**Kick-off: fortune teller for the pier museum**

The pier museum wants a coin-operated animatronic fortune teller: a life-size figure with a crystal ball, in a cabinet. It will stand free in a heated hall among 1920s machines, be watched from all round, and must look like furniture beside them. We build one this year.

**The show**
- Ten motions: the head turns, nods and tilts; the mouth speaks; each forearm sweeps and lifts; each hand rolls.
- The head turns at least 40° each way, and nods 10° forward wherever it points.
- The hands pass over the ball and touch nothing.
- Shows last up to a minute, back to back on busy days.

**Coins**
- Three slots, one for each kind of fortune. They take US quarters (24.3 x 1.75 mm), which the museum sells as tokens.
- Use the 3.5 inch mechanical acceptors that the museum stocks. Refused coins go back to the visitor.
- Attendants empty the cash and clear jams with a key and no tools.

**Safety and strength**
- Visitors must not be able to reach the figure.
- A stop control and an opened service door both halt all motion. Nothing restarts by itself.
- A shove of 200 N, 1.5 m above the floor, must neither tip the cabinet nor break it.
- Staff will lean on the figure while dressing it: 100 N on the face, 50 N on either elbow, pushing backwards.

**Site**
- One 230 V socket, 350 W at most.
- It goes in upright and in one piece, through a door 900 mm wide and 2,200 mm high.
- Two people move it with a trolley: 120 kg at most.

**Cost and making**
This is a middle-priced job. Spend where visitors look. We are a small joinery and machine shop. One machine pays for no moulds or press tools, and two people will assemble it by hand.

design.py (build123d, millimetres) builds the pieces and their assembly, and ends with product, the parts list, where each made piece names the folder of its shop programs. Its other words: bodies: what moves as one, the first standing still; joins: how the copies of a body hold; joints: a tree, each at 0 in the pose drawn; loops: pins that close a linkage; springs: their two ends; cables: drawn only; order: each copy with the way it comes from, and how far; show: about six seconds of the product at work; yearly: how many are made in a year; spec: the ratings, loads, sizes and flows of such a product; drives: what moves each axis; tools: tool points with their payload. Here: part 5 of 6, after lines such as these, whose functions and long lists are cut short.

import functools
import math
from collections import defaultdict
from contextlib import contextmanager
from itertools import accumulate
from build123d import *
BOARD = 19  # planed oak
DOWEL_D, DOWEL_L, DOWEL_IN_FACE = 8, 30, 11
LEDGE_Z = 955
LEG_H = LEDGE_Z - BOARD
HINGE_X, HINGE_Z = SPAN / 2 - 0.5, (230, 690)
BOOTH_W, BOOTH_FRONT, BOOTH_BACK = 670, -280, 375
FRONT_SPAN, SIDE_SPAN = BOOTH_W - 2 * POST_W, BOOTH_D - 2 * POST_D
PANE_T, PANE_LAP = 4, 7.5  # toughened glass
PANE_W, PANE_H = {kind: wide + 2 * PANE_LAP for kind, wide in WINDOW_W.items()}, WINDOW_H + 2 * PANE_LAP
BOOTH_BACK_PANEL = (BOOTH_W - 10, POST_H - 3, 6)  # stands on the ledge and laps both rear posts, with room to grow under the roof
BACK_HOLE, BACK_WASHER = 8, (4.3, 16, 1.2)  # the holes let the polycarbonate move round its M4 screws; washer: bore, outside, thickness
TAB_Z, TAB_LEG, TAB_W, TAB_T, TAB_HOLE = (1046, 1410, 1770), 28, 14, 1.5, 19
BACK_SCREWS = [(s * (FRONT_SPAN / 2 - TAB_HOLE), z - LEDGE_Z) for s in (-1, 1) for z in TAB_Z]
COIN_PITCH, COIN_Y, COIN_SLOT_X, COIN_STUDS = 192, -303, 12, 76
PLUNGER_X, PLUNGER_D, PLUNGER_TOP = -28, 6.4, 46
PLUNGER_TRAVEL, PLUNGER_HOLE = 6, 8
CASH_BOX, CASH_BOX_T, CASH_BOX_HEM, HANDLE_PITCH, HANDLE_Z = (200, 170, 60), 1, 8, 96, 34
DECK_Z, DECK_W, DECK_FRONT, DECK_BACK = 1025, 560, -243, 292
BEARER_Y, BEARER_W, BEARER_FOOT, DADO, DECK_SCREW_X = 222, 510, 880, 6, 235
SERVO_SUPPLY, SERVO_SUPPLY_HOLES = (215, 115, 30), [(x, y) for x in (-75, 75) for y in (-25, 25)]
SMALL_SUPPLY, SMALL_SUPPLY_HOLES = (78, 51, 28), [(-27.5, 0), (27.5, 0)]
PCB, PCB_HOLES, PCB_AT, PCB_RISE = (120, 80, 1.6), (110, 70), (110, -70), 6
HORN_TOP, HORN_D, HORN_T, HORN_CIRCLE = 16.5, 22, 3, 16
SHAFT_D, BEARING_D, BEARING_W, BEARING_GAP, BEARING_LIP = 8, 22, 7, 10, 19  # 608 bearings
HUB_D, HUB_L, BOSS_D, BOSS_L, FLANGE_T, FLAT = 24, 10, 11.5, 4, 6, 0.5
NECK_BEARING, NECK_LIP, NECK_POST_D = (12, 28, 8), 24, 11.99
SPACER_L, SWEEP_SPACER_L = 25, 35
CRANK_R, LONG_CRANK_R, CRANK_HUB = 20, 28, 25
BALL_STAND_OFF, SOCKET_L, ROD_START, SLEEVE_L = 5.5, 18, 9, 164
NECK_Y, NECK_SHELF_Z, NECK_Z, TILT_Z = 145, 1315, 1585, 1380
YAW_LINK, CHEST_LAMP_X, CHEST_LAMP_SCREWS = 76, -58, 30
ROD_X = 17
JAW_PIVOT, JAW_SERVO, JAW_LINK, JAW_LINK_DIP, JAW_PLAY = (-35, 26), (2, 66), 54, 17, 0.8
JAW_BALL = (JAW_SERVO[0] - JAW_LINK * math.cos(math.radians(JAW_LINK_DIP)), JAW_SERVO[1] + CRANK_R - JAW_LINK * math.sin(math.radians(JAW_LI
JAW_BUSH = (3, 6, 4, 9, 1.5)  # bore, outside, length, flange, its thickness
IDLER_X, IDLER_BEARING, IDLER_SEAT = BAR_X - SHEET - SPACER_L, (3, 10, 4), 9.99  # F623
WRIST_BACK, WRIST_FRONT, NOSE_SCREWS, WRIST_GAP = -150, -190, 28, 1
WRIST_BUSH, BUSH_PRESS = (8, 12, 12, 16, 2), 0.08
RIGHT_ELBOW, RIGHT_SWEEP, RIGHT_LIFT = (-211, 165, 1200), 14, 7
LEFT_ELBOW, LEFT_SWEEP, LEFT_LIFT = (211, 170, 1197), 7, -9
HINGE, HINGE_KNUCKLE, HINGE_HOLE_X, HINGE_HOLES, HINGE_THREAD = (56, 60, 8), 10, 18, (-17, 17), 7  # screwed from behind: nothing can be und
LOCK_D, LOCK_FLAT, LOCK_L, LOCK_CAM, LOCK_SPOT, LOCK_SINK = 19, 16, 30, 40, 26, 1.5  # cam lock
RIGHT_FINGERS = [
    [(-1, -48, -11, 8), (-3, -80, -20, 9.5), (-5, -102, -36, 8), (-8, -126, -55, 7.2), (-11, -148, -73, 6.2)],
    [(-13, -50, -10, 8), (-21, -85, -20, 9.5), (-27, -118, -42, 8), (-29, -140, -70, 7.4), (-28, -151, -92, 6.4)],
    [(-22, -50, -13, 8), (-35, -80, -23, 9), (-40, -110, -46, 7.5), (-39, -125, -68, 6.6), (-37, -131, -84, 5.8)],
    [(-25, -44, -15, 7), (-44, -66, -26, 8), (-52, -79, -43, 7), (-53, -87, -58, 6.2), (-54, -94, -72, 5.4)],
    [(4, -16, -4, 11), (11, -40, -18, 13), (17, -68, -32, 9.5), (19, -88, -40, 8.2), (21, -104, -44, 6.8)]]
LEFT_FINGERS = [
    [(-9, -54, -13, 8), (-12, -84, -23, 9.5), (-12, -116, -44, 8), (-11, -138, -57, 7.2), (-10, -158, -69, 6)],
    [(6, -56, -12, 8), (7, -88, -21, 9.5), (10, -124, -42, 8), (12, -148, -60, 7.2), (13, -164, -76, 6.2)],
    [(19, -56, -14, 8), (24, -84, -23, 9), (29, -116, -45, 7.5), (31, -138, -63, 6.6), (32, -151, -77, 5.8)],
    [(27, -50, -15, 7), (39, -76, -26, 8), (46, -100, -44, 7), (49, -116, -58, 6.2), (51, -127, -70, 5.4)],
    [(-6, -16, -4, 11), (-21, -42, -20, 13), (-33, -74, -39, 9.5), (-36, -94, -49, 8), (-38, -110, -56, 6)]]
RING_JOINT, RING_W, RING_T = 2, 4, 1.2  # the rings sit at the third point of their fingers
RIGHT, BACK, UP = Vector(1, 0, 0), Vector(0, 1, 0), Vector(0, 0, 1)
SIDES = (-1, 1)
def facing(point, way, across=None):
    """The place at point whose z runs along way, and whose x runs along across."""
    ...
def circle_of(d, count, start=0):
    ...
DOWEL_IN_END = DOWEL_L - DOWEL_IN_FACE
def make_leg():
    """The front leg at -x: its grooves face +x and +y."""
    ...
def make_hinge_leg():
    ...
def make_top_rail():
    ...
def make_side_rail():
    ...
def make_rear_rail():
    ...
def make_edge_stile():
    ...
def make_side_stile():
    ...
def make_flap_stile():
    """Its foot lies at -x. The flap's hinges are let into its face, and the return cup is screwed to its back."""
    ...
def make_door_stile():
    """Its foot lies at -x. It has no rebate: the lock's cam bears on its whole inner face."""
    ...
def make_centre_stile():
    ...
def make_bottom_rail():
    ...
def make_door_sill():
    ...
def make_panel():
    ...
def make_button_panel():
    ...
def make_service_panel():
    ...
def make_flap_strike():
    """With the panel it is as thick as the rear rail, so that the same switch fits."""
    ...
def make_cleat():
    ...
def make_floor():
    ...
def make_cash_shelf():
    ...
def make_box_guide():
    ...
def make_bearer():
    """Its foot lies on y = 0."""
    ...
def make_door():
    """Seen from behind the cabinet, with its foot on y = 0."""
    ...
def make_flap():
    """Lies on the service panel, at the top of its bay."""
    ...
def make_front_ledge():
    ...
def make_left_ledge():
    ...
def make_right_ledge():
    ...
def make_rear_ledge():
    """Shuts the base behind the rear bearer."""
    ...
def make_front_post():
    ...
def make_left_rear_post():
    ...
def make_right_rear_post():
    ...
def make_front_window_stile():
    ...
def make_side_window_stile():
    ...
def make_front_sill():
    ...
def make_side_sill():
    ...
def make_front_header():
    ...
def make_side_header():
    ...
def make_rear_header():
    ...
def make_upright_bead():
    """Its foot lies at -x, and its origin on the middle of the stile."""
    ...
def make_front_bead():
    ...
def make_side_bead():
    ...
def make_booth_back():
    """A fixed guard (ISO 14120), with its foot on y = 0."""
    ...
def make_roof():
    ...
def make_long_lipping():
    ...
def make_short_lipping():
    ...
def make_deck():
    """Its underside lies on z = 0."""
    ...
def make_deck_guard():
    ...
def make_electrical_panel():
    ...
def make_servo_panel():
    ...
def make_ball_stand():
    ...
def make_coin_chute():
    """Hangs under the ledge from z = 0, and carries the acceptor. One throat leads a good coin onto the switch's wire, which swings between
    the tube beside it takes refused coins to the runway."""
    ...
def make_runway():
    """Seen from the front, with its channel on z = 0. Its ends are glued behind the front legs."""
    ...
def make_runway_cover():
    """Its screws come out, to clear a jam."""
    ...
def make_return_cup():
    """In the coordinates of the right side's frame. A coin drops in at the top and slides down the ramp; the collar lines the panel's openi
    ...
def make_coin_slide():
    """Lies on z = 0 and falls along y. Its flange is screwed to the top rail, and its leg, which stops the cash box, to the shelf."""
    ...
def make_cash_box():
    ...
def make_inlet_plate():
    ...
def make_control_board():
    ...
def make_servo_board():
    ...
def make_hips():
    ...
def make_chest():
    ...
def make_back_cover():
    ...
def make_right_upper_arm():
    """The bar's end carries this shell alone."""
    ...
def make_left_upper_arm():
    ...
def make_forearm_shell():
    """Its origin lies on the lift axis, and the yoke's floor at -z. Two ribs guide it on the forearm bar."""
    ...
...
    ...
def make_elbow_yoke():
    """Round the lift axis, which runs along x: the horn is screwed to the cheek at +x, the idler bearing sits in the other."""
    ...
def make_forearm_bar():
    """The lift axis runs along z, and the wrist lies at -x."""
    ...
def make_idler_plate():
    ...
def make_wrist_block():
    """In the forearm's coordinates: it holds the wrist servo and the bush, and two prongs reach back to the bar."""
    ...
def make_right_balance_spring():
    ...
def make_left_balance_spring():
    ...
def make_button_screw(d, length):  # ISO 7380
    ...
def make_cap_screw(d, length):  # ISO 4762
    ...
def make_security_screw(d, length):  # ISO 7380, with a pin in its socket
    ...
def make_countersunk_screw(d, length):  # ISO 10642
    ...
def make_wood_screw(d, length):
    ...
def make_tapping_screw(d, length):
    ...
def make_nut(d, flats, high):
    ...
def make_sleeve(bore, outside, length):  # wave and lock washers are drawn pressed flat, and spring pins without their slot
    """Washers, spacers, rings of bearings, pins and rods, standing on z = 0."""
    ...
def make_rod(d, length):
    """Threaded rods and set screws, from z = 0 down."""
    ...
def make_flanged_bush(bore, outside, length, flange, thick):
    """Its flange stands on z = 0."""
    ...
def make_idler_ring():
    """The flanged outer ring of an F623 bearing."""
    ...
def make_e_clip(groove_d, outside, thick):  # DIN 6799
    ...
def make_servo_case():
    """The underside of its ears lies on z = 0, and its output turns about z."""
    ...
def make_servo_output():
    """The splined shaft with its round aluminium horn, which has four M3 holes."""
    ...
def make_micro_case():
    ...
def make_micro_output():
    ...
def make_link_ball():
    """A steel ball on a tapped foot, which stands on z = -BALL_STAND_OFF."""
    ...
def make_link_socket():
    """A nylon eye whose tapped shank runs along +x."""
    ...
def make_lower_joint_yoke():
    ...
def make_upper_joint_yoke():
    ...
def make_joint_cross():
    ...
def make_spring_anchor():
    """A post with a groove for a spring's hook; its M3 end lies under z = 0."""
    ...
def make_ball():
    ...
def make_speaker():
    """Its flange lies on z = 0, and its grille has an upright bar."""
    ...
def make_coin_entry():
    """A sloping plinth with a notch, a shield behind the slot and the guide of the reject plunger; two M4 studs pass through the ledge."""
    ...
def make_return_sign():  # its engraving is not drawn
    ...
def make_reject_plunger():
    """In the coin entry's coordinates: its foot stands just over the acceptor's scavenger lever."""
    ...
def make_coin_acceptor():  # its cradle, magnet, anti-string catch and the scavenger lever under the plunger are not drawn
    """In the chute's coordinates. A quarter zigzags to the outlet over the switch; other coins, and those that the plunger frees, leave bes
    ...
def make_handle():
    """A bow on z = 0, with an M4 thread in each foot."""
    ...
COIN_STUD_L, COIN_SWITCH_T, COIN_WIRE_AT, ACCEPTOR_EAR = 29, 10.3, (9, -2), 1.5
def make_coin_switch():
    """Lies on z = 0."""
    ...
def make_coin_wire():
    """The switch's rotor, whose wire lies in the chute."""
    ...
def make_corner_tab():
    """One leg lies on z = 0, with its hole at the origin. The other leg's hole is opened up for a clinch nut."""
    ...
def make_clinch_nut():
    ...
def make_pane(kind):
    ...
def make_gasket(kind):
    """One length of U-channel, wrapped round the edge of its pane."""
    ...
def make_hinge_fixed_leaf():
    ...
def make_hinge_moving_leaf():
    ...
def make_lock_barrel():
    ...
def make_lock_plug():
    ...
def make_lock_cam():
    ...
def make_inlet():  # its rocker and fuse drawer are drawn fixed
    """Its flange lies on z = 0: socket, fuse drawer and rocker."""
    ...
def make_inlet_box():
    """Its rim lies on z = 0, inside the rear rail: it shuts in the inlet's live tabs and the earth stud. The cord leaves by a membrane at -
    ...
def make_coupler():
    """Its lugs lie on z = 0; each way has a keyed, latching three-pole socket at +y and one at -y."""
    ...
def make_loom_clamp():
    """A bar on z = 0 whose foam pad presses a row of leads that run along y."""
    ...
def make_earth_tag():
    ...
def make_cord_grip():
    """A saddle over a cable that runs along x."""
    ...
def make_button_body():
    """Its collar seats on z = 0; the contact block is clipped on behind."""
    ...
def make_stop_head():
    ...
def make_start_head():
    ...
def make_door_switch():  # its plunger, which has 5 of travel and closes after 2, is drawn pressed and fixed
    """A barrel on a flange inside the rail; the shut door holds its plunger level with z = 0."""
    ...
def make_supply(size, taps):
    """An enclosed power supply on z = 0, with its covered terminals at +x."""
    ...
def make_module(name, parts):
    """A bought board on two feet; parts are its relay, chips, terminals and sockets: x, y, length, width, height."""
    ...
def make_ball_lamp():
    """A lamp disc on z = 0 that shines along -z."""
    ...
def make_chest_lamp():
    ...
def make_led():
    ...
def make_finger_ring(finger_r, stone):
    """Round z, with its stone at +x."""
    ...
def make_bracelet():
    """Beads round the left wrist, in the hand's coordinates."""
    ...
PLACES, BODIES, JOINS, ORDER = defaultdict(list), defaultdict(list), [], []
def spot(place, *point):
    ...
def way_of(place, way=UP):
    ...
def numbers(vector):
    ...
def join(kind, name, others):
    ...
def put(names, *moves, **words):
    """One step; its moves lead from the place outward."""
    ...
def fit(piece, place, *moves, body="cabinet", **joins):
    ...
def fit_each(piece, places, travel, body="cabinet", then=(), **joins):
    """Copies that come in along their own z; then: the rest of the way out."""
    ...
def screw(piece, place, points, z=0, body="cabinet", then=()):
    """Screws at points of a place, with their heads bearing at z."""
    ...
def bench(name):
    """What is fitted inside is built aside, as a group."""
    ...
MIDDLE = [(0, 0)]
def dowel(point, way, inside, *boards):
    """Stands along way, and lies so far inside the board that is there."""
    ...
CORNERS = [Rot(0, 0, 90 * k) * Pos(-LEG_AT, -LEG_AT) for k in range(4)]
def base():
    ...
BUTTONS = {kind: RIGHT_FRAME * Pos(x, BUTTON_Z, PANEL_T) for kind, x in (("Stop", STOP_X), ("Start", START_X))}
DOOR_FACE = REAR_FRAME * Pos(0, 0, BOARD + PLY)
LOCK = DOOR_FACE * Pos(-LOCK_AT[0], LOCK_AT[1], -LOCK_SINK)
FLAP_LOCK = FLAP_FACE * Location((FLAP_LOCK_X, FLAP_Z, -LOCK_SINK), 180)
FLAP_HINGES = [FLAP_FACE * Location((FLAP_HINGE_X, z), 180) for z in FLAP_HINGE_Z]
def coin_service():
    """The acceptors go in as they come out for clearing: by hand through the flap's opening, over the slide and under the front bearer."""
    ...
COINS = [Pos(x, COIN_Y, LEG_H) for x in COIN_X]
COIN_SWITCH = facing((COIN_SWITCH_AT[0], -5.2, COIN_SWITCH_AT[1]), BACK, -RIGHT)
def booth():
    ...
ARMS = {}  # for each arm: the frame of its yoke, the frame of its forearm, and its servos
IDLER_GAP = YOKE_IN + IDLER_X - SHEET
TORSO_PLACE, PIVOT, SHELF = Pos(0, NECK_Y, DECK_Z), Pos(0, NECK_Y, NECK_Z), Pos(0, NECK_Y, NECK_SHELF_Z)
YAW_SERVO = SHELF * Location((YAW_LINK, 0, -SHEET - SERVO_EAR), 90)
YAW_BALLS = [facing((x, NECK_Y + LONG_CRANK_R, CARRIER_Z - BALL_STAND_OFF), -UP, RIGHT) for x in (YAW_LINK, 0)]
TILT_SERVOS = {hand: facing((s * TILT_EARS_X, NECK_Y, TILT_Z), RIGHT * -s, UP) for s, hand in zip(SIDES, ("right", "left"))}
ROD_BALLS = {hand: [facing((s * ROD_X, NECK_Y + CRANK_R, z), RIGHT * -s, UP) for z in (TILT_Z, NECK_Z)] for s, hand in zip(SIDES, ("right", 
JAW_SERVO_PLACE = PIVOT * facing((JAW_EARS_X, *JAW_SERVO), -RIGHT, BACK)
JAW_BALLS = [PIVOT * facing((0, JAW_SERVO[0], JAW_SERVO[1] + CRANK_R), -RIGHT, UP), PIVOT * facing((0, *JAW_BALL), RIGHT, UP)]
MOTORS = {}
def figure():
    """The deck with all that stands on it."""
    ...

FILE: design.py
def back_of_booth():
    """It goes on last, and comes off only with the pin-hex key."""
    for k, place in enumerate((facing((s * FRONT_SPAN / 2, BOOTH_BACK - TAB_HOLE, z), RIGHT * -s, -BACK) for s in SIDES for z in TAB_Z), 1):
        with bench(f"tab {k}") as group:
            tab = fit("Corner tab", place)
            fit_each("Clinch nut M4", [place * facing((TAB_T - TAB_HOLE, 0, TAB_HOLE), RIGHT)], 5, press=[tab])
        put([group], BACK * 40)
        screw("Wood screw 3x16", place, MIDDLE, TAB_T, then=[way_of(place) * 50, BACK * 60])
    back, thick = facing((0, BOOTH_BACK, LEDGE_Z), BACK, -RIGHT), BOOTH_BACK_PANEL[2]
    fit("Booth back", back, BACK * 40)
    for piece, z in (("Back washer", thick), ("Wave washer M4", thick + BACK_WASHER[2])):
        fit_each(piece, [back * Pos(x, y, z) for x, y in BACK_SCREWS], 20)
    screw("Security screw M4x12", back, BACK_SCREWS, thick + BACK_WASHER[2] + 0.5)


def machine():
    legs = base()
    group, (front, right, left) = booth()
    for leg, corner, board in zip(legs, CORNERS, (front, front, left, right)):
        dowel(spot(corner, 0, 0, LEG_H), UP, DOWEL_IN_END, leg, board)
    for board, rail in ((front, "Top rail-1"), (left, "Side rail-1"), (right, "Side rail-2")):
        join("glue", board, [rail])
    put([group], UP * 220)
    coin_service()
    fit("Rear ledge", Pos(0, 0, LEG_H), BACK * 160, glue=["Rear rail-1", "Bearer-2", left, right])
    put([figure()], UP * 80, BACK * 700)
    for s in SIDES:
        screw("Wood screw 4x40", Pos(0, s * BEARER_Y, DECK_Z), circle_of(2 * DECK_SCREW_X, 2), then=[UP * (30 if s > 0 else 500), BACK * (420 - s * BEARER_Y)])  # through the open back
    back_of_booth()


machine()


if __name__ == "__main__":
    assembly = Compound(children=[
        *[place * piece for piece in [make_top_rail()] for place in PLACES["Top rail"]],  # Top rail
        *[place * piece for piece in [make_edge_stile()] for place in PLACES["Edge stile"]],  # Edge stile
        *[place * piece for piece in [make_centre_stile()] for place in PLACES["Centre stile"]],  # Centre stile
        *[place * piece for piece in [make_bottom_rail()] for place in PLACES["Bottom rail"]],  # Bottom rail
        *[place * piece for piece in [make_panel()] for place in PLACES["Panel"]],  # Panel
        *[place * piece for piece in [make_side_rail()] for place in PLACES["Side rail"]],  # Side rail
        *[place * piece for piece in [make_side_stile()] for place in PLACES["Side stile"]],  # Side stile
        *[place * piece for piece in [make_rear_rail()] for place in PLACES["Rear rail"]],  # Rear rail
        *[place * piece for piece in [make_door_stile()] for place in PLACES["Door stile"]],  # Door stile
        *[place * piece for piece in [make_button_panel()] for place in PLACES["Button panel"]],  # Button panel
        *[place * piece for piece in [make_service_panel()] for place in PLACES["Service panel"]],  # Service panel
        *[place * piece for piece in [make_flap_stile()] for place in PLACES["Flap stile"]],  # Flap stile
        *[place * piece for piece in [make_flap_strike()] for place in PLACES["Flap strike"]],  # Flap strike
        *[place * piece for piece in [make_flap()] for place in PLACES["Flap"]],  # Flap
        *[place * piece for piece in [make_cap_screw(5, 25)] for place in PLACES["Cap screw M5x25"]],  # Cap screw M5x25
        *[place * piece for piece in [make_door_sill()] for place in PLACES["Door sill"]],  # Door sill
        *[place * piece for piece in [make_leg()] for place in PLACES["Leg"]],  # Leg
        *[place * piece for piece in [make_hinge_leg()] for place in PLACES["Hinge leg"]],  # Hinge leg
        *[place * piece for piece in [make_cleat()] for place in PLACES["Cleat"]],  # Cleat
        *[place * piece for piece in [make_wood_screw(4, 30)] for place in PLACES["Wood screw 4x30"]],  # Wood screw 4x30
        *[place * piece for piece in [make_floor()] for place in PLACES["Floor"]],  # Floor
        *[place * piece for piece in [make_cash_shelf()] for place in PLACES["Cash shelf"]],  # Cash shelf
        *[place * piece for piece in [make_loom_clamp()] for place in PLACES["Loom clamp"]],  # Loom clamp
        *[place * piece for piece in [make_tapping_screw(2.9, 16)] for place in PLACES["Tapping screw 2.9x16"]],  # Tapping screw 2.9x16
        *[place * piece for piece in [make_cash_box()] for place in PLACES["Cash box"]],  # Cash box
        *[place * piece for piece in [make_handle()] for place in PLACES["Handle"]],  # Handle
        *[place * piece for piece in [make_button_screw(4, 8)] for place in PLACES["Button screw M4x8"]],  # Button screw M4x8
        *[place * piece for piece in [make_box_guide()] for place in PLACES["Box guide"]],  # Box guide
        *[place * piece for piece in [make_coin_slide()] for place in PLACES["Coin slide"]],  # Coin slide
        *[place * piece for piece in [make_runway()] for place in PLACES["Runway"]],  # Runway
        *[place * piece for piece in [make_runway_cover()] for place in PLACES["Runway cover"]],  # Runway cover
        *[place * piece for piece in [make_return_cup()] for place in PLACES["Return cup"]],  # Return cup
        *[place * piece for piece in [make_electrical_panel()] for place in PLACES["Electrical panel"]],  # Electrical panel
        *[place * piece for piece in [make_supply(SERVO_SUPPLY, SERVO_SUPPLY_HOLES)] for place in PLACES["Servo supply"]],  # Servo supply
        *[place * piece for piece in [make_supply(SMALL_SUPPLY, SMALL_SUPPLY_HOLES)] for place in PLACES["Sound supply"]],  # Sound supply
        *[place * piece for piece in [make_supply(SMALL_SUPPLY, SMALL_SUPPLY_HOLES)] for place in PLACES["Logic supply"]],  # Logic supply
        *[place * piece for piece in [make_button_screw(3, 10)] for place in PLACES["Button screw M3x10"]],  # Button screw M3x10
        *[place * piece for piece in [make_module("mains block", [(0, 0, 32, 18, 14)])] for place in PLACES["Mains block"]],  # Mains block
        *[place * piece for piece in [make_module("relay", [(-2, 0, 32, 28, 20), (22, 0, 10, 30, 14), (-24, 0, 6, 16, 10)])] for place in PLACES["Relay"]],  # Relay
        *[place * piece for piece in [make_module("amplifier", [(0, 0, 22, 22, 14), (0, 18, 40, 8, 10), (0, -18, 40, 8, 10)])] for place in PLACES["Amplifier"]],  # Amplifier
        *[place * piece for piece in [make_module("player", [(0, 4, 16, 15, 2.5), (0, -11, 26, 5, 8)])] for place in PLACES["Player"]],  # Player
        *[place * piece for piece in [make_module("servo fuse", [(0, 0, 34, 12, 14), (0, 0, 19, 5, 26)])] for place in PLACES["Servo fuse"]],  # Servo fuse
        *[place * piece for piece in [make_cord_grip()] for place in PLACES["Cord grip"]],  # Cord grip
        *[place * piece for piece in [make_sleeve(3.2, 6, PCB_RISE)] for place in PLACES["Board spacer"]],  # Board spacer
        *[place * piece for piece in [make_control_board()] for place in PLACES["Control board"]],  # Control board
        *[place * piece for piece in [make_wood_screw(4, 20)] for place in PLACES["Wood screw 4x20"]],  # Wood screw 4x20
        *[place * piece for piece in [make_bearer()] for place in PLACES["Bearer"]],  # Bearer
        *[place * piece for piece in [make_servo_panel()] for place in PLACES["Servo panel"]],  # Servo panel
        *[place * piece for piece in [make_wood_screw(4, 25)] for place in PLACES["Wood screw 4x25"]],  # Wood screw 4x25
        *[place * piece for piece in [make_servo_board()] for place in PLACES["Servo board"]],  # Servo board
        *[place * piece for piece in [make_coupler()] for place in PLACES["Lead coupler"]],  # Lead coupler
        *[place * piece for piece in [make_door_switch()] for place in PLACES["Door switch"]],  # Door switch
        *[place * piece for piece in [make_tapping_screw(2.9, 13)] for place in PLACES["Tapping screw 2.9x13"]],  # Tapping screw 2.9x13
        *[place * piece for piece in [make_inlet_plate()] for place in PLACES["Inlet plate"]],  # Inlet plate
        *[place * piece for piece in [make_inlet()] for place in PLACES["Mains inlet"]],  # Mains inlet
        *[place * piece for piece in [make_button_screw(3, 8)] for place in PLACES["Button screw M3x8"]],  # Button screw M3x8
        *[place * piece for piece in [make_nut(3, 5.5, 2.4)] for place in PLACES["Nut M3"]],  # Nut M3
        *[place * piece for piece in [make_inlet_box()] for place in PLACES["Inlet box"]],  # Inlet box
        *[place * piece for piece in [make_button_screw(4, 12)] for place in PLACES["Button screw M4x12"]],  # Button screw M4x12
        *[place * piece for piece in [make_sleeve(4.3, 8, 0.5)] for place in PLACES["Lock washer"]],  # Lock washer
        *[place * piece for piece in [make_nut(4, 7, 3.2)] for place in PLACES["Nut M4"]],  # Nut M4
        *[place * piece for piece in [make_earth_tag()] for place in PLACES["Earth tag"]],  # Earth tag
        *[place * piece for piece in [make_button_body()] for place in PLACES["Stop button body"]],  # Stop button body
        *[place * piece for piece in [make_stop_head()] for place in PLACES["Stop button head"]],  # Stop button head
        *[place * piece for piece in [make_sleeve(22, 29, 6)] for place in PLACES["Stop button nut"]],  # Stop button nut
        *[place * piece for piece in [make_button_body()] for place in PLACES["Start button body"]],  # Start button body
        *[place * piece for piece in [make_start_head()] for place in PLACES["Start button head"]],  # Start button head
        *[place * piece for piece in [make_sleeve(22, 29, 6)] for place in PLACES["Start button nut"]],  # Start button nut
        *[place * piece for piece in [make_door()] for place in PLACES["Door"]],  # Door
        *[place * piece for piece in [make_lock_barrel()] for place in PLACES["Lock barrel"]],  # Lock barrel
        *[place * piece for piece in [make_lock_plug()] for place in PLACES["Lock plug"]],  # Lock plug
        *[place * piece for piece in [make_nut(LOCK_D, 22, 3)] for place in PLACES["Lock nut"]],  # Lock nut
        *[place * piece for piece in [make_hinge_moving_leaf()] for place in PLACES["Hinge door leaf"]],  # Hinge door leaf
        *[place * piece for piece in [make_hinge_fixed_leaf()] for place in PLACES["Hinge leg leaf"]],  # Hinge leg leaf
        *[place * piece for piece in [make_lock_cam()] for place in PLACES["Lock cam"]],  # Lock cam
        *[place * piece for piece in [make_countersunk_screw(5, 18)] for place in PLACES["Countersunk screw M5x18"]],  # Countersunk screw M5x18
        *[place * piece for piece in [make_cap_screw(5, 70)] for place in PLACES["Cap screw M5x70"]],  # Cap screw M5x70
        *[place * piece for piece in [make_side_sill()] for place in PLACES["Side sill"]],  # Side sill
        *[place * piece for piece in [make_sleeve(0, DOWEL_D, DOWEL_L)] for place in PLACES["Dowel"]],  # Dowel
        *[place * piece for piece in [make_side_window_stile()] for place in PLACES["Side window stile"]],  # Side window stile
        *[place * piece for piece in [make_side_header()] for place in PLACES["Side header"]],  # Side header
        *[place * piece for piece in [make_front_post()] for place in PLACES["Front post"]],  # Front post
        *[place * piece for piece in [make_right_rear_post()] for place in PLACES["Right rear post"]],  # Right rear post
        *[place * piece for piece in [make_left_rear_post()] for place in PLACES["Left rear post"]],  # Left rear post
        *[place * piece for piece in [make_front_sill()] for place in PLACES["Front sill"]],  # Front sill
        *[place * piece for piece in [make_front_window_stile()] for place in PLACES["Front window stile"]],  # Front window stile
        *[place * piece for piece in [make_front_header()] for place in PLACES["Front header"]],  # Front header
        *[place * piece for piece in [make_roof()] for place in PLACES["Roof"]],  # Roof
        *[place * piece for piece in [make_short_lipping()] for place in PLACES["Short lipping"]],  # Short lipping
        *[place * piece for piece in [make_long_lipping()] for place in PLACES["Long lipping"]],  # Long lipping
        *[place * piece for piece in [make_rear_header()] for place in PLACES["Rear header"]],  # Rear header
        *[place * piece for piece in [make_front_ledge()] for place in PLACES["Front ledge"]],  # Front ledge
        *[place * piece for piece in [make_right_ledge()] for place in PLACES["Right ledge"]],  # Right ledge
        *[place * piece for piece in [make_left_ledge()] for place in PLACES["Left ledge"]],  # Left ledge
        *[place * piece for piece in [make_rear_ledge()] for place in PLACES["Rear ledge"]],  # Rear ledge
        *[place * piece for piece in [make_wood_screw(4, 40)] for place in PLACES["Wood screw 4x40"]],  # Wood screw 4x40
        *[place * piece for piece in [make_speaker()] for place in PLACES["Speaker"]],  # Speaker
        *[place * piece for piece in [make_wood_screw(3, 16)] for place in PLACES["Wood screw 3x16"]],  # Wood screw 3x16
        *[place * piece for piece in [make_coin_entry()] for place in PLACES["Coin entry"]],  # Coin entry
        *[place * piece for piece in [make_reject_plunger()] for place in PLACES["Reject plunger"]],  # Reject plunger
        *[place * piece for piece in [make_return_sign()] for place in PLACES["Return sign"]],  # Return sign
        *[place * piece for piece in [make_coin_acceptor()] for place in PLACES["Coin acceptor"]],  # Coin acceptor
        *[place * piece for piece in [make_coin_chute()] for place in PLACES["Coin chute"]],  # Coin chute
        *[place * piece for piece in [make_coin_switch()] for place in PLACES["Coin switch"]],  # Coin switch
        *[place * piece for piece in [make_coin_wire()] for place in PLACES["Coin wire"]],  # Coin wire

        *[place * piece for piece in [make_spine_foot()] for place in PLACES["Spine foot"]],  # Spine foot
        *[place * piece for piece in [make_spine()] for place in PLACES["Spine"]],  # Spine
        *[place * piece for piece in [make_spine_head()] for place in PLACES["Spine head"]],  # Spine head
        *[place * piece for piece in [make_deck()] for place in PLACES["Deck"]],  # Deck
        *[place * piece for piece in [make_deck_guard()] for place in PLACES["Deck guard"]],  # Deck guard
        *[place * piece for piece in [make_ball_lamp()] for place in PLACES["Ball lamp"]],  # Ball lamp
        *[place * piece for piece in [make_module("servo controller", [(0, 14, 62, 8, 9), (0, -6, 12, 12, 2), (-25, -14, 12, 6, 8)])] for place in PLACES["Servo controller"]],  # Servo controller
        *[place * piece for piece in [make_ball_stand()] for place in PLACES["Ball stand"]],  # Ball stand
        *[place * piece for piece in [make_button_screw(5, 40)] for place in PLACES["Button screw M5x40"]],  # Button screw M5x40
        *[place * piece for piece in [make_sleeve(5.3, 10, 1)] for place in PLACES["Washer M5"]],  # Washer M5
        *[place * piece for piece in [make_nut(5, 8, 6.2)] for place in PLACES["Lock nut M5"]],  # Lock nut M5
        *[place * piece for piece in [make_cap_screw(6, 35)] for place in PLACES["Cap screw M6x35"]],  # Cap screw M6x35
        *[place * piece for piece in [make_sleeve(6.4, 12, 1.6)] for place in PLACES["Washer M6"]],  # Washer M6
        *[place * piece for piece in [make_nut(6, 10, 7)] for place in PLACES["Lock nut M6"]],  # Lock nut M6
        *[place * piece for piece in [make_hips()] for place in PLACES["Hips"]],  # Hips
        *[place * piece for piece in [make_neck_post()] for place in PLACES["Neck post"]],  # Neck post
        *[place * piece for piece in [make_e_clip(*POST_CLIP)] for place in PLACES["Post clip"]],  # Post clip
        *[place * piece for piece in [make_carrier()] for place in PLACES["Carrier"]],  # Carrier
        *[place * piece for piece in [make_neck_hub()] for place in PLACES["Neck hub"]],  # Neck hub
        *[place * piece for piece in [make_neck_block()] for place in PLACES["Neck block"]],  # Neck block
        *[place * piece for piece in [make_sleeve(17.2, *NECK_BEARING[1:])] for place in PLACES["Neck bearing outer ring"]],  # Neck bearing outer ring
        *[place * piece for piece in [make_sleeve(NECK_BEARING[0], 17.1, NECK_BEARING[2])] for place in PLACES["Neck bearing inner ring"]],  # Neck bearing inner ring
        *[place * piece for piece in [make_neck_spacer()] for place in PLACES["Neck spacer"]],  # Neck spacer
        *[place * piece for piece in [make_neck_sleeve()] for place in PLACES["Neck sleeve"]],  # Neck sleeve
        *[place * piece for piece in [make_rod(5, 8)] for place in PLACES["Set screw M5x8"]],  # Set screw M5x8
        *[place * piece for piece in [make_hub()] for place in PLACES["Hub"]],  # Hub
        *[place * piece for piece in [make_horn_key()] for place in PLACES["Horn key"]],  # Horn key
        *[place * piece for piece in [make_coupling_disc()] for place in PLACES["Coupling disc"]],  # Coupling disc
        *[place * piece for piece in [make_sleeve(3.2, 6, SWEEP_SPACER_L)] for place in PLACES["Sweep spacer"]],  # Sweep spacer
        *[place * piece for piece in [make_cap_screw(3, 45)] for place in PLACES["Cap screw M3x45"]],  # Cap screw M3x45
        *[place * piece for piece in [make_cap_screw(3, 10)] for place in PLACES["Cap screw M3x10"]],  # Cap screw M3x10
        *[place * piece for piece in [make_bearing_block()] for place in PLACES["Bearing block"]],  # Bearing block
        *[place * piece for piece in [make_sleeve(12.6, BEARING_D, BEARING_W)] for place in PLACES["Bearing outer ring"]],  # Bearing outer ring
        *[place * piece for piece in [make_sleeve(SHAFT_D, 12.5, BEARING_W)] for place in PLACES["Bearing inner ring"]],  # Bearing inner ring
        *[place * piece for piece in [make_bearing_spacer()] for place in PLACES["Bearing spacer"]],  # Bearing spacer
        *[place * piece for piece in [make_sleeve(SHAFT_D + 0.1, 11, BEARING_GAP)] for place in PLACES["Inner spacer"]],  # Inner spacer
        *[place * piece for piece in [make_neck_shelf()] for place in PLACES["Neck shelf"]],  # Neck shelf
        *[place * piece for piece in [make_servo_case()] for place in PLACES["Servo case"]],  # Servo case
        *[place * piece for piece in [make_servo_output()] for place in PLACES["Servo output"]],  # Servo output
        *[place * piece for piece in [make_button_screw(3, 6)] for place in PLACES["Button screw M3x6"]],  # Button screw M3x6
        *[place * piece for piece in [make_yaw_crank()] for place in PLACES["Yaw crank"]],  # Yaw crank
        *[place * piece for piece in [make_rod(3, YAW_LINK - 2 * ROD_START)] for place in PLACES["Yaw rod"]],  # Yaw rod
        *[place * piece for piece in [make_link_socket()] for place in PLACES["Link socket"]],  # Link socket
        *[place * piece for piece in [make_link_ball()] for place in PLACES["Link ball"]],  # Link ball
        *[place * piece for piece in [make_chest_lamp()] for place in PLACES["Chest lamp"]],  # Chest lamp
        *[place * piece for piece in [make_crank()] for place in PLACES["Crank"]],  # Crank
        *[place * piece for piece in [make_rod(3, NECK_Z - TILT_Z - 2 * ROD_START)] for place in PLACES["Neck rod"]],  # Neck rod
        *[place * piece for piece in [make_sleeve(3.1, 5, SLEEVE_L)] for place in PLACES["Rod sleeve"]],  # Rod sleeve
        *[place * piece for piece in [make_lower_joint_yoke()] for place in PLACES["Lower joint yoke"]],  # Lower joint yoke
        *[place * piece for piece in [make_joint_cross()] for place in PLACES["Joint cross"]],  # Joint cross
        *[place * piece for piece in [make_upper_joint_yoke()] for place in PLACES["Upper joint yoke"]],  # Upper joint yoke
        *[place * piece for piece in [make_sleeve(1.8, 3, 16)] for place in PLACES["Spring pin"]],  # Spring pin
        *[place * piece for piece in [make_chest()] for place in PLACES["Chest"]],  # Chest
        *[place * piece for piece in [make_shoulder_bar()] for place in PLACES["Shoulder bar"]],  # Shoulder bar
        *[place * piece for piece in [make_cap_screw(6, 12)] for place in PLACES["Cap screw M6x12"]],  # Cap screw M6x12
        *[place * piece for piece in [make_jaw()] for place in PLACES["Jaw"]],  # Jaw
        *[place * piece for piece in [make_flanged_bush(*JAW_BUSH)] for place in PLACES["Jaw bush"]],  # Jaw bush
        *[place * piece for piece in [make_servo_case()] for place in PLACES["Jaw servo case"]],  # Jaw servo case
        *[place * piece for piece in [make_servo_output()] for place in PLACES["Jaw servo output"]],  # Jaw servo output
        *[place * piece for piece in [make_rod(3, JAW_LINK - 2 * ROD_START)] for place in PLACES["Jaw rod"]],  # Jaw rod
        *[place * piece for piece in [make_head_stub()] for place in PLACES["Head stub"]],  # Head stub
        *[place * piece for piece in [make_head_yoke()] for place in PLACES["Head yoke"]],  # Head yoke
        *[place * piece for piece in [make_head_plate()] for place in PLACES["Head plate"]],  # Head plate
        *[place * piece for piece in [make_jaw_servo_bracket()] for place in PLACES["Jaw servo bracket"]],  # Jaw servo bracket
        *[place * piece for piece in [make_button_screw(3, 14)] for place in PLACES["Button screw M3x14"]],  # Button screw M3x14
        *[place * piece for piece in [make_jaw_pin()] for place in PLACES["Jaw pin"]],  # Jaw pin
        *[place * piece for piece in [make_e_clip(2.3, 6, 0.6)] for place in PLACES["Jaw clip"]],  # Jaw clip
        *[place * piece for piece in [make_head()] for place in PLACES["Head"]],  # Head
        *[place * piece for piece in [make_eye()] for place in PLACES["Eye"]],  # Eye
        *[place * piece for piece in [make_led()] for place in PLACES["Eye lamp"]],  # Eye lamp
        *[place * piece for piece in [make_sleeve(0, 6, 3)] for place in PLACES["Magnet"]],  # Magnet
        *[place * piece for piece in [make_skull_hatch()] for place in PLACES["Skull hatch"]],  # Skull hatch
        *[place * piece for piece in [make_tapping_screw(2.9, 9.5)] for place in PLACES["Tapping screw 2.9x9.5"]],  # Tapping screw 2.9x9.5
        *[place * piece for piece in [make_wrist_block()] for place in PLACES["Wrist block"]],  # Wrist block
        *[place * piece for piece in [make_micro_case()] for place in PLACES["Wrist servo case"]],  # Wrist servo case
        *[place * piece for piece in [make_micro_output()] for place in PLACES["Wrist servo output"]],  # Wrist servo output
        *[place * piece for piece in [make_tapping_screw(2.2, 9.5)] for place in PLACES["Tapping screw 2.2x9.5"]],  # Tapping screw 2.2x9.5
        *[place * piece for piece in [make_wrist_stud()] for place in PLACES["Wrist stud"]],  # Wrist stud
        *[place * piece for piece in [make_flanged_bush(*WRIST_BUSH)] for place in PLACES["Wrist bush"]],  # Wrist bush
        *[place * piece for piece in [make_forearm_bar()] for place in PLACES["Forearm bar"]],  # Forearm bar
        *[place * piece for piece in [make_sleeve(3.2, 6, SPACER_L)] for place in PLACES["Spacer"]],  # Spacer
        *[place * piece for piece in [make_idler_plate()] for place in PLACES["Idler plate"]],  # Idler plate
        *[place * piece for piece in [make_button_screw(3, 35)] for place in PLACES["Button screw M3x35"]],  # Button screw M3x35
        *[place * piece for piece in [make_spring_anchor()] for place in PLACES["Spring anchor"]],  # Spring anchor
        *[place * piece for piece in [make_right_hand()] for place in PLACES["Right hand"]],  # Right hand
        *[place * piece for piece in [make_finger_ring(RIGHT_FINGERS[0][RING_JOINT][3], 9)] for place in PLACES["Index ring"]],  # Index ring
        *[place * piece for piece in [make_finger_ring(RIGHT_FINGERS[3][RING_JOINT][3], 10)] for place in PLACES["Little ring"]],  # Little ring
        *[place * piece for piece in [make_servo_case()] for place in PLACES["Sweep servo case"]],  # Sweep servo case
        *[place * piece for piece in [make_servo_output()] for place in PLACES["Sweep servo output"]],  # Sweep servo output
        *[place * piece for piece in [make_sweep_plate()] for place in PLACES["Sweep plate"]],  # Sweep plate
        *[place * piece for piece in [make_countersunk_screw(3, 30)] for place in PLACES["Countersunk screw M3x30"]],  # Countersunk screw M3x30
        *[place * piece for piece in [make_spindle()] for place in PLACES["Spindle"]],  # Spindle
        *[place * piece for piece in [make_sleeve(1.8, 3, HUB_D)] for place in PLACES["Hub pin"]],  # Hub pin
        *[place * piece for piece in [make_foot_angle()] for place in PLACES["Foot angle"]],  # Foot angle
        *[place * piece for piece in [make_upright()] for place in PLACES["Upright"]],  # Upright
        *[place * piece for piece in [make_button_screw(5, 16)] for place in PLACES["Button screw M5x16"]],  # Button screw M5x16
        *[place * piece for piece in [make_head_angle()] for place in PLACES["Head angle"]],  # Head angle
        *[place * piece for piece in [make_button_screw(5, 20)] for place in PLACES["Button screw M5x20"]],  # Button screw M5x20
        *[place * piece for piece in [make_elbow_yoke()] for place in PLACES["Elbow yoke"]],  # Elbow yoke
        *[place * piece for piece in [make_idler_ring()] for place in PLACES["Idler outer ring"]],  # Idler outer ring
        *[place * piece for piece in [make_sleeve(IDLER_BEARING[0], 5.2, IDLER_BEARING[2])] for place in PLACES["Idler inner ring"]],  # Idler inner ring
        *[place * piece for piece in [make_sleeve(3.1, 5, IDLER_GAP)] for place in PLACES["Idler spacer"]],  # Idler spacer
        *[place * piece for piece in [make_right_balance_spring()] for place in PLACES["Right balance spring"]],  # Right balance spring
        *[place * piece for piece in [make_forearm_shell()] for place in PLACES["Forearm shell"]],  # Forearm shell
        *[place * piece for piece in [make_right_upper_arm()] for place in PLACES["Right upper arm"]],  # Right upper arm
        *[place * piece for piece in [make_sleeve(4.3, 9, 0.5)] for place in PLACES["Wave washer M4"]],  # Wave washer M4
        *[place * piece for piece in [make_button_screw(4, 10)] for place in PLACES["Button screw M4x10"]],  # Button screw M4x10
        *[place * piece for piece in [make_left_hand()] for place in PLACES["Left hand"]],  # Left hand
        *[place * piece for piece in [make_finger_ring(LEFT_FINGERS[0][RING_JOINT][3], 0)] for place in PLACES["Red ring"]],  # Red ring
        *[place * piece for piece in [make_bracelet()] for place in PLACES["Bracelet"]],  # Bracelet
        *[place * piece for piece in [make_elbow_strut()] for place in PLACES["Elbow strut"]],  # Elbow strut
        *[place * piece for piece in [make_strut_foot()] for place in PLACES["Strut foot"]],  # Strut foot
        *[place * piece for piece in [make_left_upper_arm()] for place in PLACES["Left upper arm"]],  # Left upper arm
        *[place * piece for piece in [make_sleeve(3.2, 7, 0.5)] for place in PLACES["Wave washer M3"]],  # Wave washer M3
        *[place * piece for piece in [make_left_balance_spring()] for place in PLACES["Left balance spring"]],  # Left balance spring
        *[place * piece for piece in [make_back_cover()] for place in PLACES["Back cover"]],  # Back cover
        *[place * piece for piece in [make_ball()] for place in PLACES["Crystal ball"]],  # Crystal ball
        *[place * piece for piece in [make_corner_tab()] for place in PLACES["Corner tab"]],  # Corner tab
        *[place * piece for piece in [make_pane("Front")] for place in PLACES["Front pane"]],  # Front pane
        *[place * piece for piece in [make_pane("Side")] for place in PLACES["Side pane"]],  # Side pane
        *[place * piece for piece in [make_gasket("Front")] for place in PLACES["Front gasket"]],  # Front gasket
        *[place * piece for piece in [make_gasket("Side")] for place in PLACES["Side gasket"]],  # Side gasket
        *[place * piece for piece in [make_upright_bead()] for place in PLACES["Upright bead"]],  # Upright bead
        *[place * piece for piece in [make_front_bead()] for place in PLACES["Front bead"]],  # Front bead
        *[place * piece for piece in [make_side_bead()] for place in PLACES["Side bead"]],  # Side bead
        *[place * piece for piece in [make_wood_screw(3, 20)] for place in PLACES["Wood screw 3x20"]],  # Wood screw 3x20
        *[place * piece for piece in [make_clinch_nut()] for place in PLACES["Clinch nut M4"]],  # Clinch nut M4
        *[place * piece for piece in [make_booth_back()] for place in PLACES["Booth back"]],  # Booth back
        *[place * piece for piece in [make_sleeve(*BACK_WASHER)] for place in PLACES["Back washer"]],  # Back washer
        *[place * piece for piece in [make_security_screw(4, 12)] for place in PLACES["Security screw M4x12"]],  # Security screw M4x12
    ])


# ================================================================ the product
FLESH, DARK = "#c98f62 paint", "black paint"  # the flesh coat is thin, so that the chest lamp glows through the nylon
MADE = [
    ("oak", "oak", "Leg, Hinge leg, Top rail, Side rail, Rear rail, Edge stile, Side stile, Centre stile, Bottom rail, Door sill, Cleat, Front ledge, Left ledge, "
     "Right ledge, Front post, Left rear post, Right rear post, Front window stile, Side window stile, Front sill, Side sill, Front header, Side header, "
     "Rear header, Long lipping, Short lipping, Deck guard, Door stile, Rear ledge, Box guide, Flap stile, Flap strike, Upright bead, Front bead, Side bead"),
    ("plywood", "oak", "Panel, Button panel, Service panel, Door, Flap, Roof"),
    ("plywood", "plywood", "Floor, Cash shelf, Bearer, Deck, Electrical panel, Servo panel, Runway, Runway cover"),
    ("PC", "clear", "Booth back"),
    ("PA12", FLESH, "Hips, Chest, Back cover, Right upper arm, Left upper arm, Forearm shell, Head, Skull hatch, Jaw"),
    ("PA12", "white plastic", "Coin chute, Return cup, Wrist block"),
    ("resin", "#e9dfb4 plastic", "Right hand, Left hand"),
    ("resin", "#ff3a24 plastic", "Eye"),
    ("aluminium 5052-H32", "aluminium", "Carrier, Crank, Yaw crank, Head yoke, Head plate, Jaw servo bracket, Elbow yoke, Forearm bar, Idler plate"),
    ("aluminium 5052-H32", DARK, "Sweep plate"),
    ("aluminium 6061-T6", "aluminium", "Ball stand, Upright, Bearing block, Bearing spacer, Hub, Horn key, Neck block, Neck spacer, Neck sleeve, Neck hub, Head stub"),
    ("acetal (POM)", "black plastic", "Coupling disc"),
    ("stainless steel 303", "stainless steel", "Jaw pin, Wrist stud"),
    ("alloy steel 42CrMo4", "blackened steel", "Neck post, Spindle"),  # bar, quenched and tempered as sold
    ("structural steel S355", "zinc steel", "Neck shelf, Foot angle, Head angle, Elbow strut, Strut foot"),
    ("mild steel S235", DARK, "Spine, Spine foot, Spine head, Shoulder bar"),
    ("galvanised steel DX51D", "zinc steel", "Cash box, Coin slide, Inlet plate"),
    ("spring steel", "spring steel", "Right balance spring, Left balance spring"),
    ("FR4", "green plastic", "Control board, Servo board")]
# Machine screws, set screws and plain nuts are fitted with medium thread lock, except on the earth stud and where a wave washer holds a nylon shell or the booth's back.
STANDARD = {"Button screw": "ISO7380", "Cap screw": "ISO4762", "Countersunk screw": "ISO10642", "Set screw": "ISO4026", "Wood screw": "WOOD", "Tapping screw": "TAPPING",
            "Nut": "ISO4032", "Lock nut": "ISO7040", "Washer": "ISO7089", "Wave washer": "DIN137", "Clinch nut": "CLINCH"}


def thread(d, pitch, start, end, male=False):
    return {"male": male, "d": d, "pitch": pitch, "from": list(start), "to": list(end)}


def bought(name, material, finish, grams, *threads, **words):
    return {"bought": name, "material": material, "finish": finish, "grams": grams, **({"threads": list(threads)} if threads else {}), **words}


def servo_pieces(kind, name, grams):
    taps = [thread(3, 0.5, (x, y, HORN_TOP), (x, y, HORN_TOP - HORN_T)) for x, y in circle_of(HORN_CIRCLE, 4)]
    return {f"{kind} case": bought(name, "pa6, glass-filled", "black plastic", grams), f"{kind} output": bought(name, "aluminium", "red paint", 5, *taps)}


def supply(name, grams, taps):
    return bought(name, "aluminium", "aluminium", grams, *[thread(3, 0.5, (x, y, 0), (x, y, 4)) for x, y in taps])


LOCK_NAME, STOP_NAME = "cam lock, barrel 19 x 30, with a screwed cam 40 long", "emergency stop button for a 22 mm hole, twist release, 1 NC, 3 A"
HINGE_NAME, LINK_NAME = "surface hinge 60 x 56 x 8, steel, riveted pin, two blind M5 holes behind each leaf, 40 kg a pair", "ball link M3, nylon socket with an 8 mm tapped steel ball"
JOINT_NAME, IDLER_NAME = "universal joint 16 x 40, bore 8, steel", "flanged ball bearing F623 ZZ, 3 x 10 x 4"
START_NAME, ENTRY_NAME = "push button for a 22 mm hole, flush, momentary, 1 NO, 3 A", "coin entry for 25 cents with a sprung reject plunger, chromed zinc, two M4 studs"
COIN_SWITCH_NAME = "coin microswitch V3 with a sprung wire actuator, 5 A"
WRIST_SERVO_NAME = "hobby servo micro 20 g, digital, steel gears, 7.4 V, 0.55 N m, 0.9 A stall"
BOUGHT = {
    **servo_pieces("Servo", "hobby servo standard 75 g, digital, steel gears, 7.4 V, 4 N m, 3.9 A stall, with round aluminium horn", 73),
    **servo_pieces("Sweep servo", "hobby servo standard 60 g, digital, metal gears, 7.4 V, 2 N m, 2.6 A stall, with round aluminium horn", 59),
    **servo_pieces("Jaw servo", "hobby servo standard 45 g, 0.06 s for 60 degrees, 7.4 V, 0.5 N m, 2 A stall, with round aluminium horn", 43),
    "Wrist servo case": bought(WRIST_SERVO_NAME, "aluminium", "black plastic", 19), "Wrist servo output": bought(WRIST_SERVO_NAME, "steel", "steel", 1),
    "Bearing outer ring": {"bought": "BEARING 608"}, "Bearing inner ring": {"bought": "BEARING 608"},
    "Neck bearing outer ring": {"bought": "BEARING 6001"}, "Neck bearing inner ring": {"bought": "BEARING 6001"},
    "Idler outer ring": bought(IDLER_NAME, "bearing steel", "steel", 1.3), "Idler inner ring": bought(IDLER_NAME, "bearing steel", "steel", 0.5),
    "Lower joint yoke": bought(JOINT_NAME, "steel", "blackened steel", 17), "Joint cross": bought(JOINT_NAME, "steel", "blackened steel", 5),
    "Upper joint yoke": bought(JOINT_NAME, "steel", "blackened steel", 17),
    "Link socket": bought(LINK_NAME, "pa6", "black plastic", 0.6, thread(3, 0.5, (SOCKET_L, 0, 0), (ROD_START - 1, 0, 0))),
    "Link ball": bought(LINK_NAME, "steel", "steel", 1.6, thread(3, 0.5, (0, 0, -BALL_STAND_OFF), (0, 0, 3.3))),
    **{piece: {"bought": f"ROD M3x{length - 2 * ROD_START}", "finish": "blackened steel"} for piece, length in (("Yaw rod", YAW_LINK), ("Neck rod", NECK_Z - TILT_Z), ("Jaw rod", JAW_LINK))},
    "Rod sleeve": bought(f"carbon fibre tube 5 x 3.1, cut to {SLEEVE_L}", "carbon fibre", "black plastic", 3),
    "Spring pin": bought("slotted spring pin ISO 8752 3 x 16, heavy duty, 6.32 kN", "spring steel", "oiled spring steel", 0.5, flexible=True),
    "Hub pin": bought("slotted spring pin ISO 8752 3 x 24, heavy duty, 6.32 kN", "spring steel", "oiled spring steel", 0.8, flexible=True),
    "Post clip": {"bought": "DIN6799 9"}, "Jaw clip": {"bought": "DIN6799 2.3"}, "Magnet": {"bought": "MAGNET 6x3"}, "Eye lamp": {"bought": "LED 5", "finish": "red plastic"},
    "Jaw bush": bought("flanged sintered bush 3 x 6 x 4, flange 9 x 1.5", "sintered bronze", "bronze", 1),
    "Wrist bush": bought("flanged sintered bush 8 x 12 x 12, flange 16 x 2", "sintered bronze", "bronze", 6),
    "Spacer": bought("aluminium round spacer M3 x 25, plain, outside 6", "aluminium", "aluminium", 1.4),
    "Sweep spacer": bought("aluminium round spacer M3 x 35, plain, outside 6", "aluminium", "aluminium", 1.9),
    "Inner spacer": bought("bearing spacer 8 x 11 x 10, steel", "steel", "steel", 3.4),
    "Idler spacer": bought("brass round spacer M3 x 2.5, plain, outside 5", "brass", "brass", 0.3),
    "Board spacer": bought("nylon round spacer M3 x 6, plain, outside 6", "pa6", "white plastic", 0.1),
    "Spring anchor": bought("spring anchor post M3 x 13, grooved", "steel", "blackened steel", 1.4, thread(3, 0.5, (0, 0, 0), (0, 0, -3), True)),
    "Dowel": bought("plain beech dowel 8 x 30", "beech", "beech", 1),
    **{piece: bought(HINGE_NAME, "steel", "zinc steel", grams, *[thread(5, 0.8, (s * HINGE_HOLE_X, y, 0), (s * HINGE_HOLE_X, y, HINGE_THREAD)) for y in HINGE_HOLES])
       for piece, s, grams in (("Hinge door leaf", 1, 95), ("Hinge leg leaf", -1, 120))},
    "Handle": bought("bow handle 96 x 34, steel, two M4 threads", "steel", "zinc steel", 55, *[thread(4, 0.7, (x, y, 0), (x, y, 10)) for x, y in circle_of(HANDLE_PITCH, 2)]),
    "Lock barrel": bought(LOCK_NAME, "zinc die-cast", "chrome", 29, thread(LOCK_D, 1, (0, 0, 0), (0, 0, -LOCK_L), True)),
    "Lock plug": bought(LOCK_NAME, "zinc die-cast", "chrome", 24), "Lock cam": bought(LOCK_NAME, "zinc steel", "zinc steel", 10),
    "Lock nut": bought(LOCK_NAME, "zinc steel", "zinc steel", 3, thread(LOCK_D, 1, (0, 0, 0), (0, 0, 3))),
    "Corner tab": bought("angle bracket 28 x 28 x 14, steel", "steel", "zinc steel", 8),
    **{f"{kind} pane": bought(f"toughened safety glass EN 12150, {PANE_W[kind]:g} x {PANE_H:g} x {PANE_T}, ground edges", "glass", "clear", grams) for kind, grams in (("Front", 4680), ("Side", 4100))},
    **{f"{kind} gasket": bought(f"wrap-around glazing U-channel for {PANE_T} mm glass, 6.4 x 10, clear silicone 50 Shore A, by the metre", "silicone", "clear", grams) for kind, grams in (("Front", 109), ("Side", 103))},
    "Back washer": bought("large or penny washer M4, 16 x 1.2, zinc steel", "steel", "zinc steel", 1.8),
    "Security screw M4x12": bought("pin-hex security button head screw M4 x 12", "steel", "zinc steel", 1.6, thread(4, 0.7, (0, 0, 0), (0, 0, -12), True)),
    "Coin entry": bought(ENTRY_NAME, "zinc die-cast", "chrome", 280,
                         *[thread(4, 0.7, (s * COIN_STUDS / 2, 0, 0), (s * COIN_STUDS / 2, 0, -COIN_STUD_L), True) for s in SIDES]),
    "Reject plunger": bought(ENTRY_NAME, "steel", "chrome", 19),
    "Return sign": bought("brass plate 100 x 22 x 1, engraved: refused coins, left side", "brass", "brass", 19),
    "Coin acceptor": bought("mechanical coin acceptor 3.5 inch for 25 cents: tests diameter, thickness and metal, with anti-string catch", "pa6", "grey plastic", 130),
    "Coin switch": bought(COIN_SWITCH_NAME, "pbt", "black plastic", 8), "Coin wire": bought(COIN_SWITCH_NAME, "steel", "steel", 0.4),
    "Earth tag": bought("earth ring terminal M4, crimped", "copper", "tin", 0.8), "Cord grip": bought("cord grip saddle for a 6.5 mm cable", "pa6", "white plastic", 1),
    "Lock washer": bought("toothed lock washer DIN 6798 A4.3", "spring steel", "zinc steel", 0.2),
    "Speaker": bought("speaker 92 mm with grille, 8 ohm, 10 W", "steel", "black paint", 260),
    "Crystal ball": bought("crystal ball 110 mm", "glass", "clear", 1740),
    "Mains inlet": bought("mains inlet IEC C14 with two-pole switch and T 4 A fuse, screwed", "pa6", "black plastic", 30),
    "Inlet box": bought("terminal cover box 100 x 70 x 52 with two lugs and a membrane grommet, ABS V0", "ABS V0", "grey plastic", 60),
    "Lead coupler": bought("coupler strip, 6 ways of 3 poles, keyed latching sockets both sides, 5 A", "pa6", "white plastic", 16),
    "Loom clamp": bought("flat cable clamp for 100 mm, nylon with a foam pad", "pa6", "white plastic", 8),
    "Servo fuse": bought("blade fuse holder with a 30 A fuse, 32 V", "pa6", "black plastic", 15),
    "Stop button body": bought(STOP_NAME, "pa6", "black plastic", 31, thread(22, 1.5, (0, 0, -13), (0, 0, -0.5), True)),
    "Stop button head": bought(STOP_NAME, "pa6", "red plastic", 14), "Stop button nut": bought(STOP_NAME, "pa6", "grey plastic", 4, thread(22, 1.5, (0, 0, 0), (0, 0, 6))),
    "Start button body": bought(START_NAME, "pa6", "black plastic", 31, thread(22, 1.5, (0, 0, -13), (0, 0, -0.5), True)),
    "Start button head": bought(START_NAME, "pa6", "green plastic", 2), "Start button nut": bought(START_NAME, "pa6", "grey plastic", 4, thread(22, 1.5, (0, 0, 0), (0, 0, 6))),
    "Door switch": bought("door plunger switch 12 mm with flange, 1 NO, 24 V 1 A", "pa6", "black plastic", 6),
    "Servo supply": supply("enclosed power supply 230 V to 7.5 V 40 A 300 W, covered terminals", 900, SERVO_SUPPLY_HOLES),
    "Sound supply": supply("enclosed power supply 230 V to 12 V 2.1 A 25 W, covered terminals", 170, SMALL_SUPPLY_HOLES),
    "Logic supply": supply("enclosed power supply 230 V to 5 V 5 A 25 W, covered terminals", 170, SMALL_SUPPLY_HOLES),
    "Mains block": bought("shrouded terminal block, 3 poles, 230 V 16 A", "pa6", "grey plastic", 25),
    "Relay": bought("relay module 40 A with a second NO contact, coil 5 V 190 mA", "FR4", "blue plastic", 60),
    "Amplifier": bought("class D stereo amplifier module 12 V, 2 x 8 W", "FR4", "blue plastic", 30),
    "Player": bought("MP3 player module 5 V with serial control and card socket", "FR4", "blue plastic", 8),
    "Servo controller": bought("servo controller, 18 channels, serial input, 5 V 40 mA", "FR4", "green plastic", 30),
    "Ball lamp": bought("LED lamp disc 44 mm, 5 V 1 W, with resistor and screw terminals", "aluminium", "aluminium", 30),
    "Chest lamp": bought("red LED lamp module 5 V 1 W, with resistor", "aluminium", "red plastic", 6),
    "Index ring": bought("costume ring with a 9 mm stone", "brass", "dark grey paint", 4), "Little ring": bought("costume ring with a 10 mm stone", "brass", "dark grey paint", 4),
    "Red ring": bought("plain costume ring", "brass", "dark red paint", 2), "Bracelet": bought("bead bracelet on a cord, 9 mm beads", "glass", "dark brown paint", 20)}

PIECES = {name: {"folder": name.lower().replace(" ", "_"), "material": material, "finish": finish} for material, finish, names in MADE for name in names.split(", ")}
PIECES |= BOUGHT
for piece in PLACES.keys() - PIECES.keys():
    kind, size = piece.rsplit(" ", 1)
    PIECES[piece] = {"bought": f"{STANDARD[kind]} {size}", "finish": "zinc steel"}


def hinge(name, on, moves, place, axis=UP, span=None, **words):
    return {"name": name, "type": "hinge", "on": on, "moves": moves, "at": numbers(place.position), "axis": numbers(way_of(place, axis)), **({"range": span} if span else {}), **words}


def push(name, place, travel, *pair):
    return {"name": name, "type": "slide", "on": "cabinet", "moves": name, "at": numbers(place.position), "axis": numbers(way_of(place, -UP)), "range": [0, travel], "holds_by": list(pair)}


def drive(joint, by, stall, speed, **words):
    """A hobby servo bears a third of its stall torque for long."""
    return {"joint": joint, "by": by, "rated": round(stall / 3, 2), "peak": round(stall, 2), "speed": speed, **words}


YAW, PITCH, ROLL, JAW_OPEN, WRIST_TURN = 45, 20, 15, 15, 45
SWEEP_OUT, SWEEP_IN, LIFT_TRAVEL, LIFT_DOWN, LIFT_OVER_BALL = 10, 40, 35, {"right": 7, "left": 4}, {"right": 4, "left": 17}
SWEEP_FREE = {"right": 3, "left": 17}
# The arms share their room with each other, the ball, the chest and the booth, and the head shares its room with the neck's rim. The play of servos, links
# and couplings is 3 at the chest and 2 at the chin. The controller holds every routine to these limits, in degrees from the pose as drawn:
# - over the ball (a sweep past SWEEP_FREE) a lift stays above LIFT_OVER_BALL: the hands keep more than 15 from the ball, at any turn of the wrist;
# - in the last LIFT_TAPER of a sweep (right past 14, left past 35) the lift's upper limit falls evenly, from the top of its range to LIFT_OVER_BALL at the end:
#   forearm and hand keep 11 from the chest until the last 5 of sweep, and 4 at its very end;
# - the two sweeps add up to BOTH_SWEEPS at most, which keeps the hands 15 apart;
# - further out than WRIST_FREE a wrist gives up WRIST_YIELD of its outward turn for each 1 of sweep, so the hand rolls inward toward the sweep's end:
#   the right fingers keep 16 from the side pane, and the left ones 8;
# - past NOD_FREE of yaw the forward limit of pitch falls evenly to NOD_TURNED at the end of yaw: chin and head keep 6 from the rim, at any roll and with the jaw wide open.
LIFT_TAPER, BOTH_SWEEPS, WRIST_FREE, WRIST_YIELD, NOD_FREE, NOD_TURNED = 12, 42, {"right": -10, "left": 9}, 5, 15, 12

JAW_RATIO = math.dist(JAW_BALL, JAW_PIVOT) / CRANK_R
JOINTS = [
    hinge("neck yaw", "cabinet", "neck", SHELF, span=[-YAW, YAW]),
    hinge("neck pitch", "neck", "cross", PIVOT, RIGHT, [-PITCH, PITCH]),
    hinge("neck roll", "cross", "head", PIVOT, BACK, [-ROLL, ROLL]),
    hinge("jaw", "head", "jaw", PIVOT * Pos(0, *JAW_PIVOT), RIGHT, [0, JAW_OPEN]),
    # Cranks and links have no range of their own: they swing as far as their axes take them, 45 degrees or less each way
    hinge("yaw crank", "cabinet", "yaw crank", YAW_SERVO), hinge("yaw link", "yaw crank", "yaw link", YAW_BALLS[0]),
    hinge("jaw crank", "head", "jaw crank", JAW_SERVO_PLACE), hinge("jaw link", "jaw crank", "jaw link", JAW_BALLS[0])]
LOOPS = [{"between": ["yaw link", "neck"], "at": numbers(YAW_BALLS[1].position), "axis": [0, 0, 1]},
         {"between": ["jaw link", "jaw"], "at": numbers(JAW_BALLS[1].position), "axis": [1, 0, 0]}]
# Both tilt servos work on pitch and on roll, and together give twice the torque that is listed for one
DRIVES = [drive("neck yaw", MOTORS["yaw"], 4, 120), drive("neck pitch", MOTORS["right"], 4, 90, **{"with": "neck roll"}),
          drive("neck roll", MOTORS["left"], 4 * ROD_X / CRANK_R, 90, **{"with": "neck pitch"}), drive("jaw", MOTORS["jaw"], 0.5 * JAW_RATIO, 300)]
TOOLS = []
for hand, inward, stands, fingers in (("right", 1, RIGHT_SWEEP, RIGHT_FINGERS), ("left", -1, -LEFT_SWEEP, LEFT_FINGERS)):
    arm, (low, high) = ARMS[hand], ROD_BALLS[hand]
    rolled_in = WRIST_TURN - WRIST_YIELD * (WRIST_FREE[hand] + SWEEP_OUT + stands)
    JOINTS += [
        hinge(f"{hand} crank", "neck", f"{hand} crank", TILT_SERVOS[hand]),
        {"name": f"{hand} rod", "type": "ball", "on": f"{hand} crank", "moves": f"{hand} rod", "at": numbers(low.position), "axis": [0, 0, 1]},
        hinge(f"{hand} sweep", "cabinet", f"{hand} elbow", Pos(RIGHT_ELBOW if hand == "right" else LEFT_ELBOW), UP * inward,
              [-SWEEP_OUT - stands, SWEEP_IN - stands], after={f"{hand} lift": LIFT_OVER_BALL[hand], f"{hand} wrist": rolled_in}),
        hinge(f"{hand} lift", f"{hand} elbow", f"{hand} forearm", arm["level"], -RIGHT, [-LIFT_DOWN[hand], LIFT_TRAVEL - LIFT_DOWN[hand]]),
        hinge(f"{hand} wrist", f"{hand} forearm", f"{hand} hand", arm["frame"] * Pos(0, WRIST_FRONT), BACK * inward, [-WRIST_TURN, WRIST_TURN],
              after={f"{hand} sweep": max(WRIST_FREE[hand], 0)})]
    LOOPS.append({"between": [f"{hand} rod", "head"], "type": "ball", "at": numbers(high.position)})
    DRIVES += [drive(f"{hand} sweep", arm["sweep"], 2, 45), drive(f"{hand} lift", arm["lift"], 4, 45), drive(f"{hand} wrist", arm["wrist"], 0.55, 90)]
    TOOLS.append({"on": f"{hand.capitalize()} hand-1", "at": numbers(spot(arm["frame"] * Pos(0, HAND_Y), *fingers[1][RING_JOINT][:3])), "payload_kg": 0.03})  # more jewellery: the hands carry nothing in use
JOINTS += [
    hinge("door", "cabinet", "door", DOOR_FACE * Pos(-HINGE_X, HINGE_Z[0], HINGE[2]), -BACK, [0, 170], after={"lock": 90}, holds_by="hand"),
    hinge("lock", "door", "lock", LOCK, span=[0, 90], holds_by=["Lock barrel-1", "Lock plug-1"]),
    hinge("flap", "cabinet", "flap", FLAP_HINGES[0] * Pos(0, 0, HINGE[2]), -BACK, [0, 150], after={"flap lock": 90}, holds_by="hand"),
    hinge("flap lock", "flap", "flap lock", FLAP_LOCK, span=[0, 90], holds_by=["Lock barrel-2", "Lock plug-2"]),
    push("stop button", BUTTONS["Stop"], 5, "Stop button body-1", "Stop button head-1"),
    # A spring inside brings the start button and each reject plunger back
    push("start button", BUTTONS["Start"], 4, "Start button body-1", "Start button head-1"),
    *[push(f"plunger {k}", place * Pos(PLUNGER_X, 0, BOARD), PLUNGER_TRAVEL, f"Coin entry-{k}", f"Reject plunger-{k}") for k, place in enumerate(COINS, 1)],
    # A coin presses each wire down, and the spring inside the switch brings it back
    *[hinge(f"coin {k}", "cabinet", f"coin wire {k}", place * COIN_SWITCH * Pos(*COIN_WIRE_AT), -UP, [0, 30], holds_by=[f"Coin switch-{k}", f"Coin wire-{k}"])
      for k, place in enumerate(COINS, 1)]]
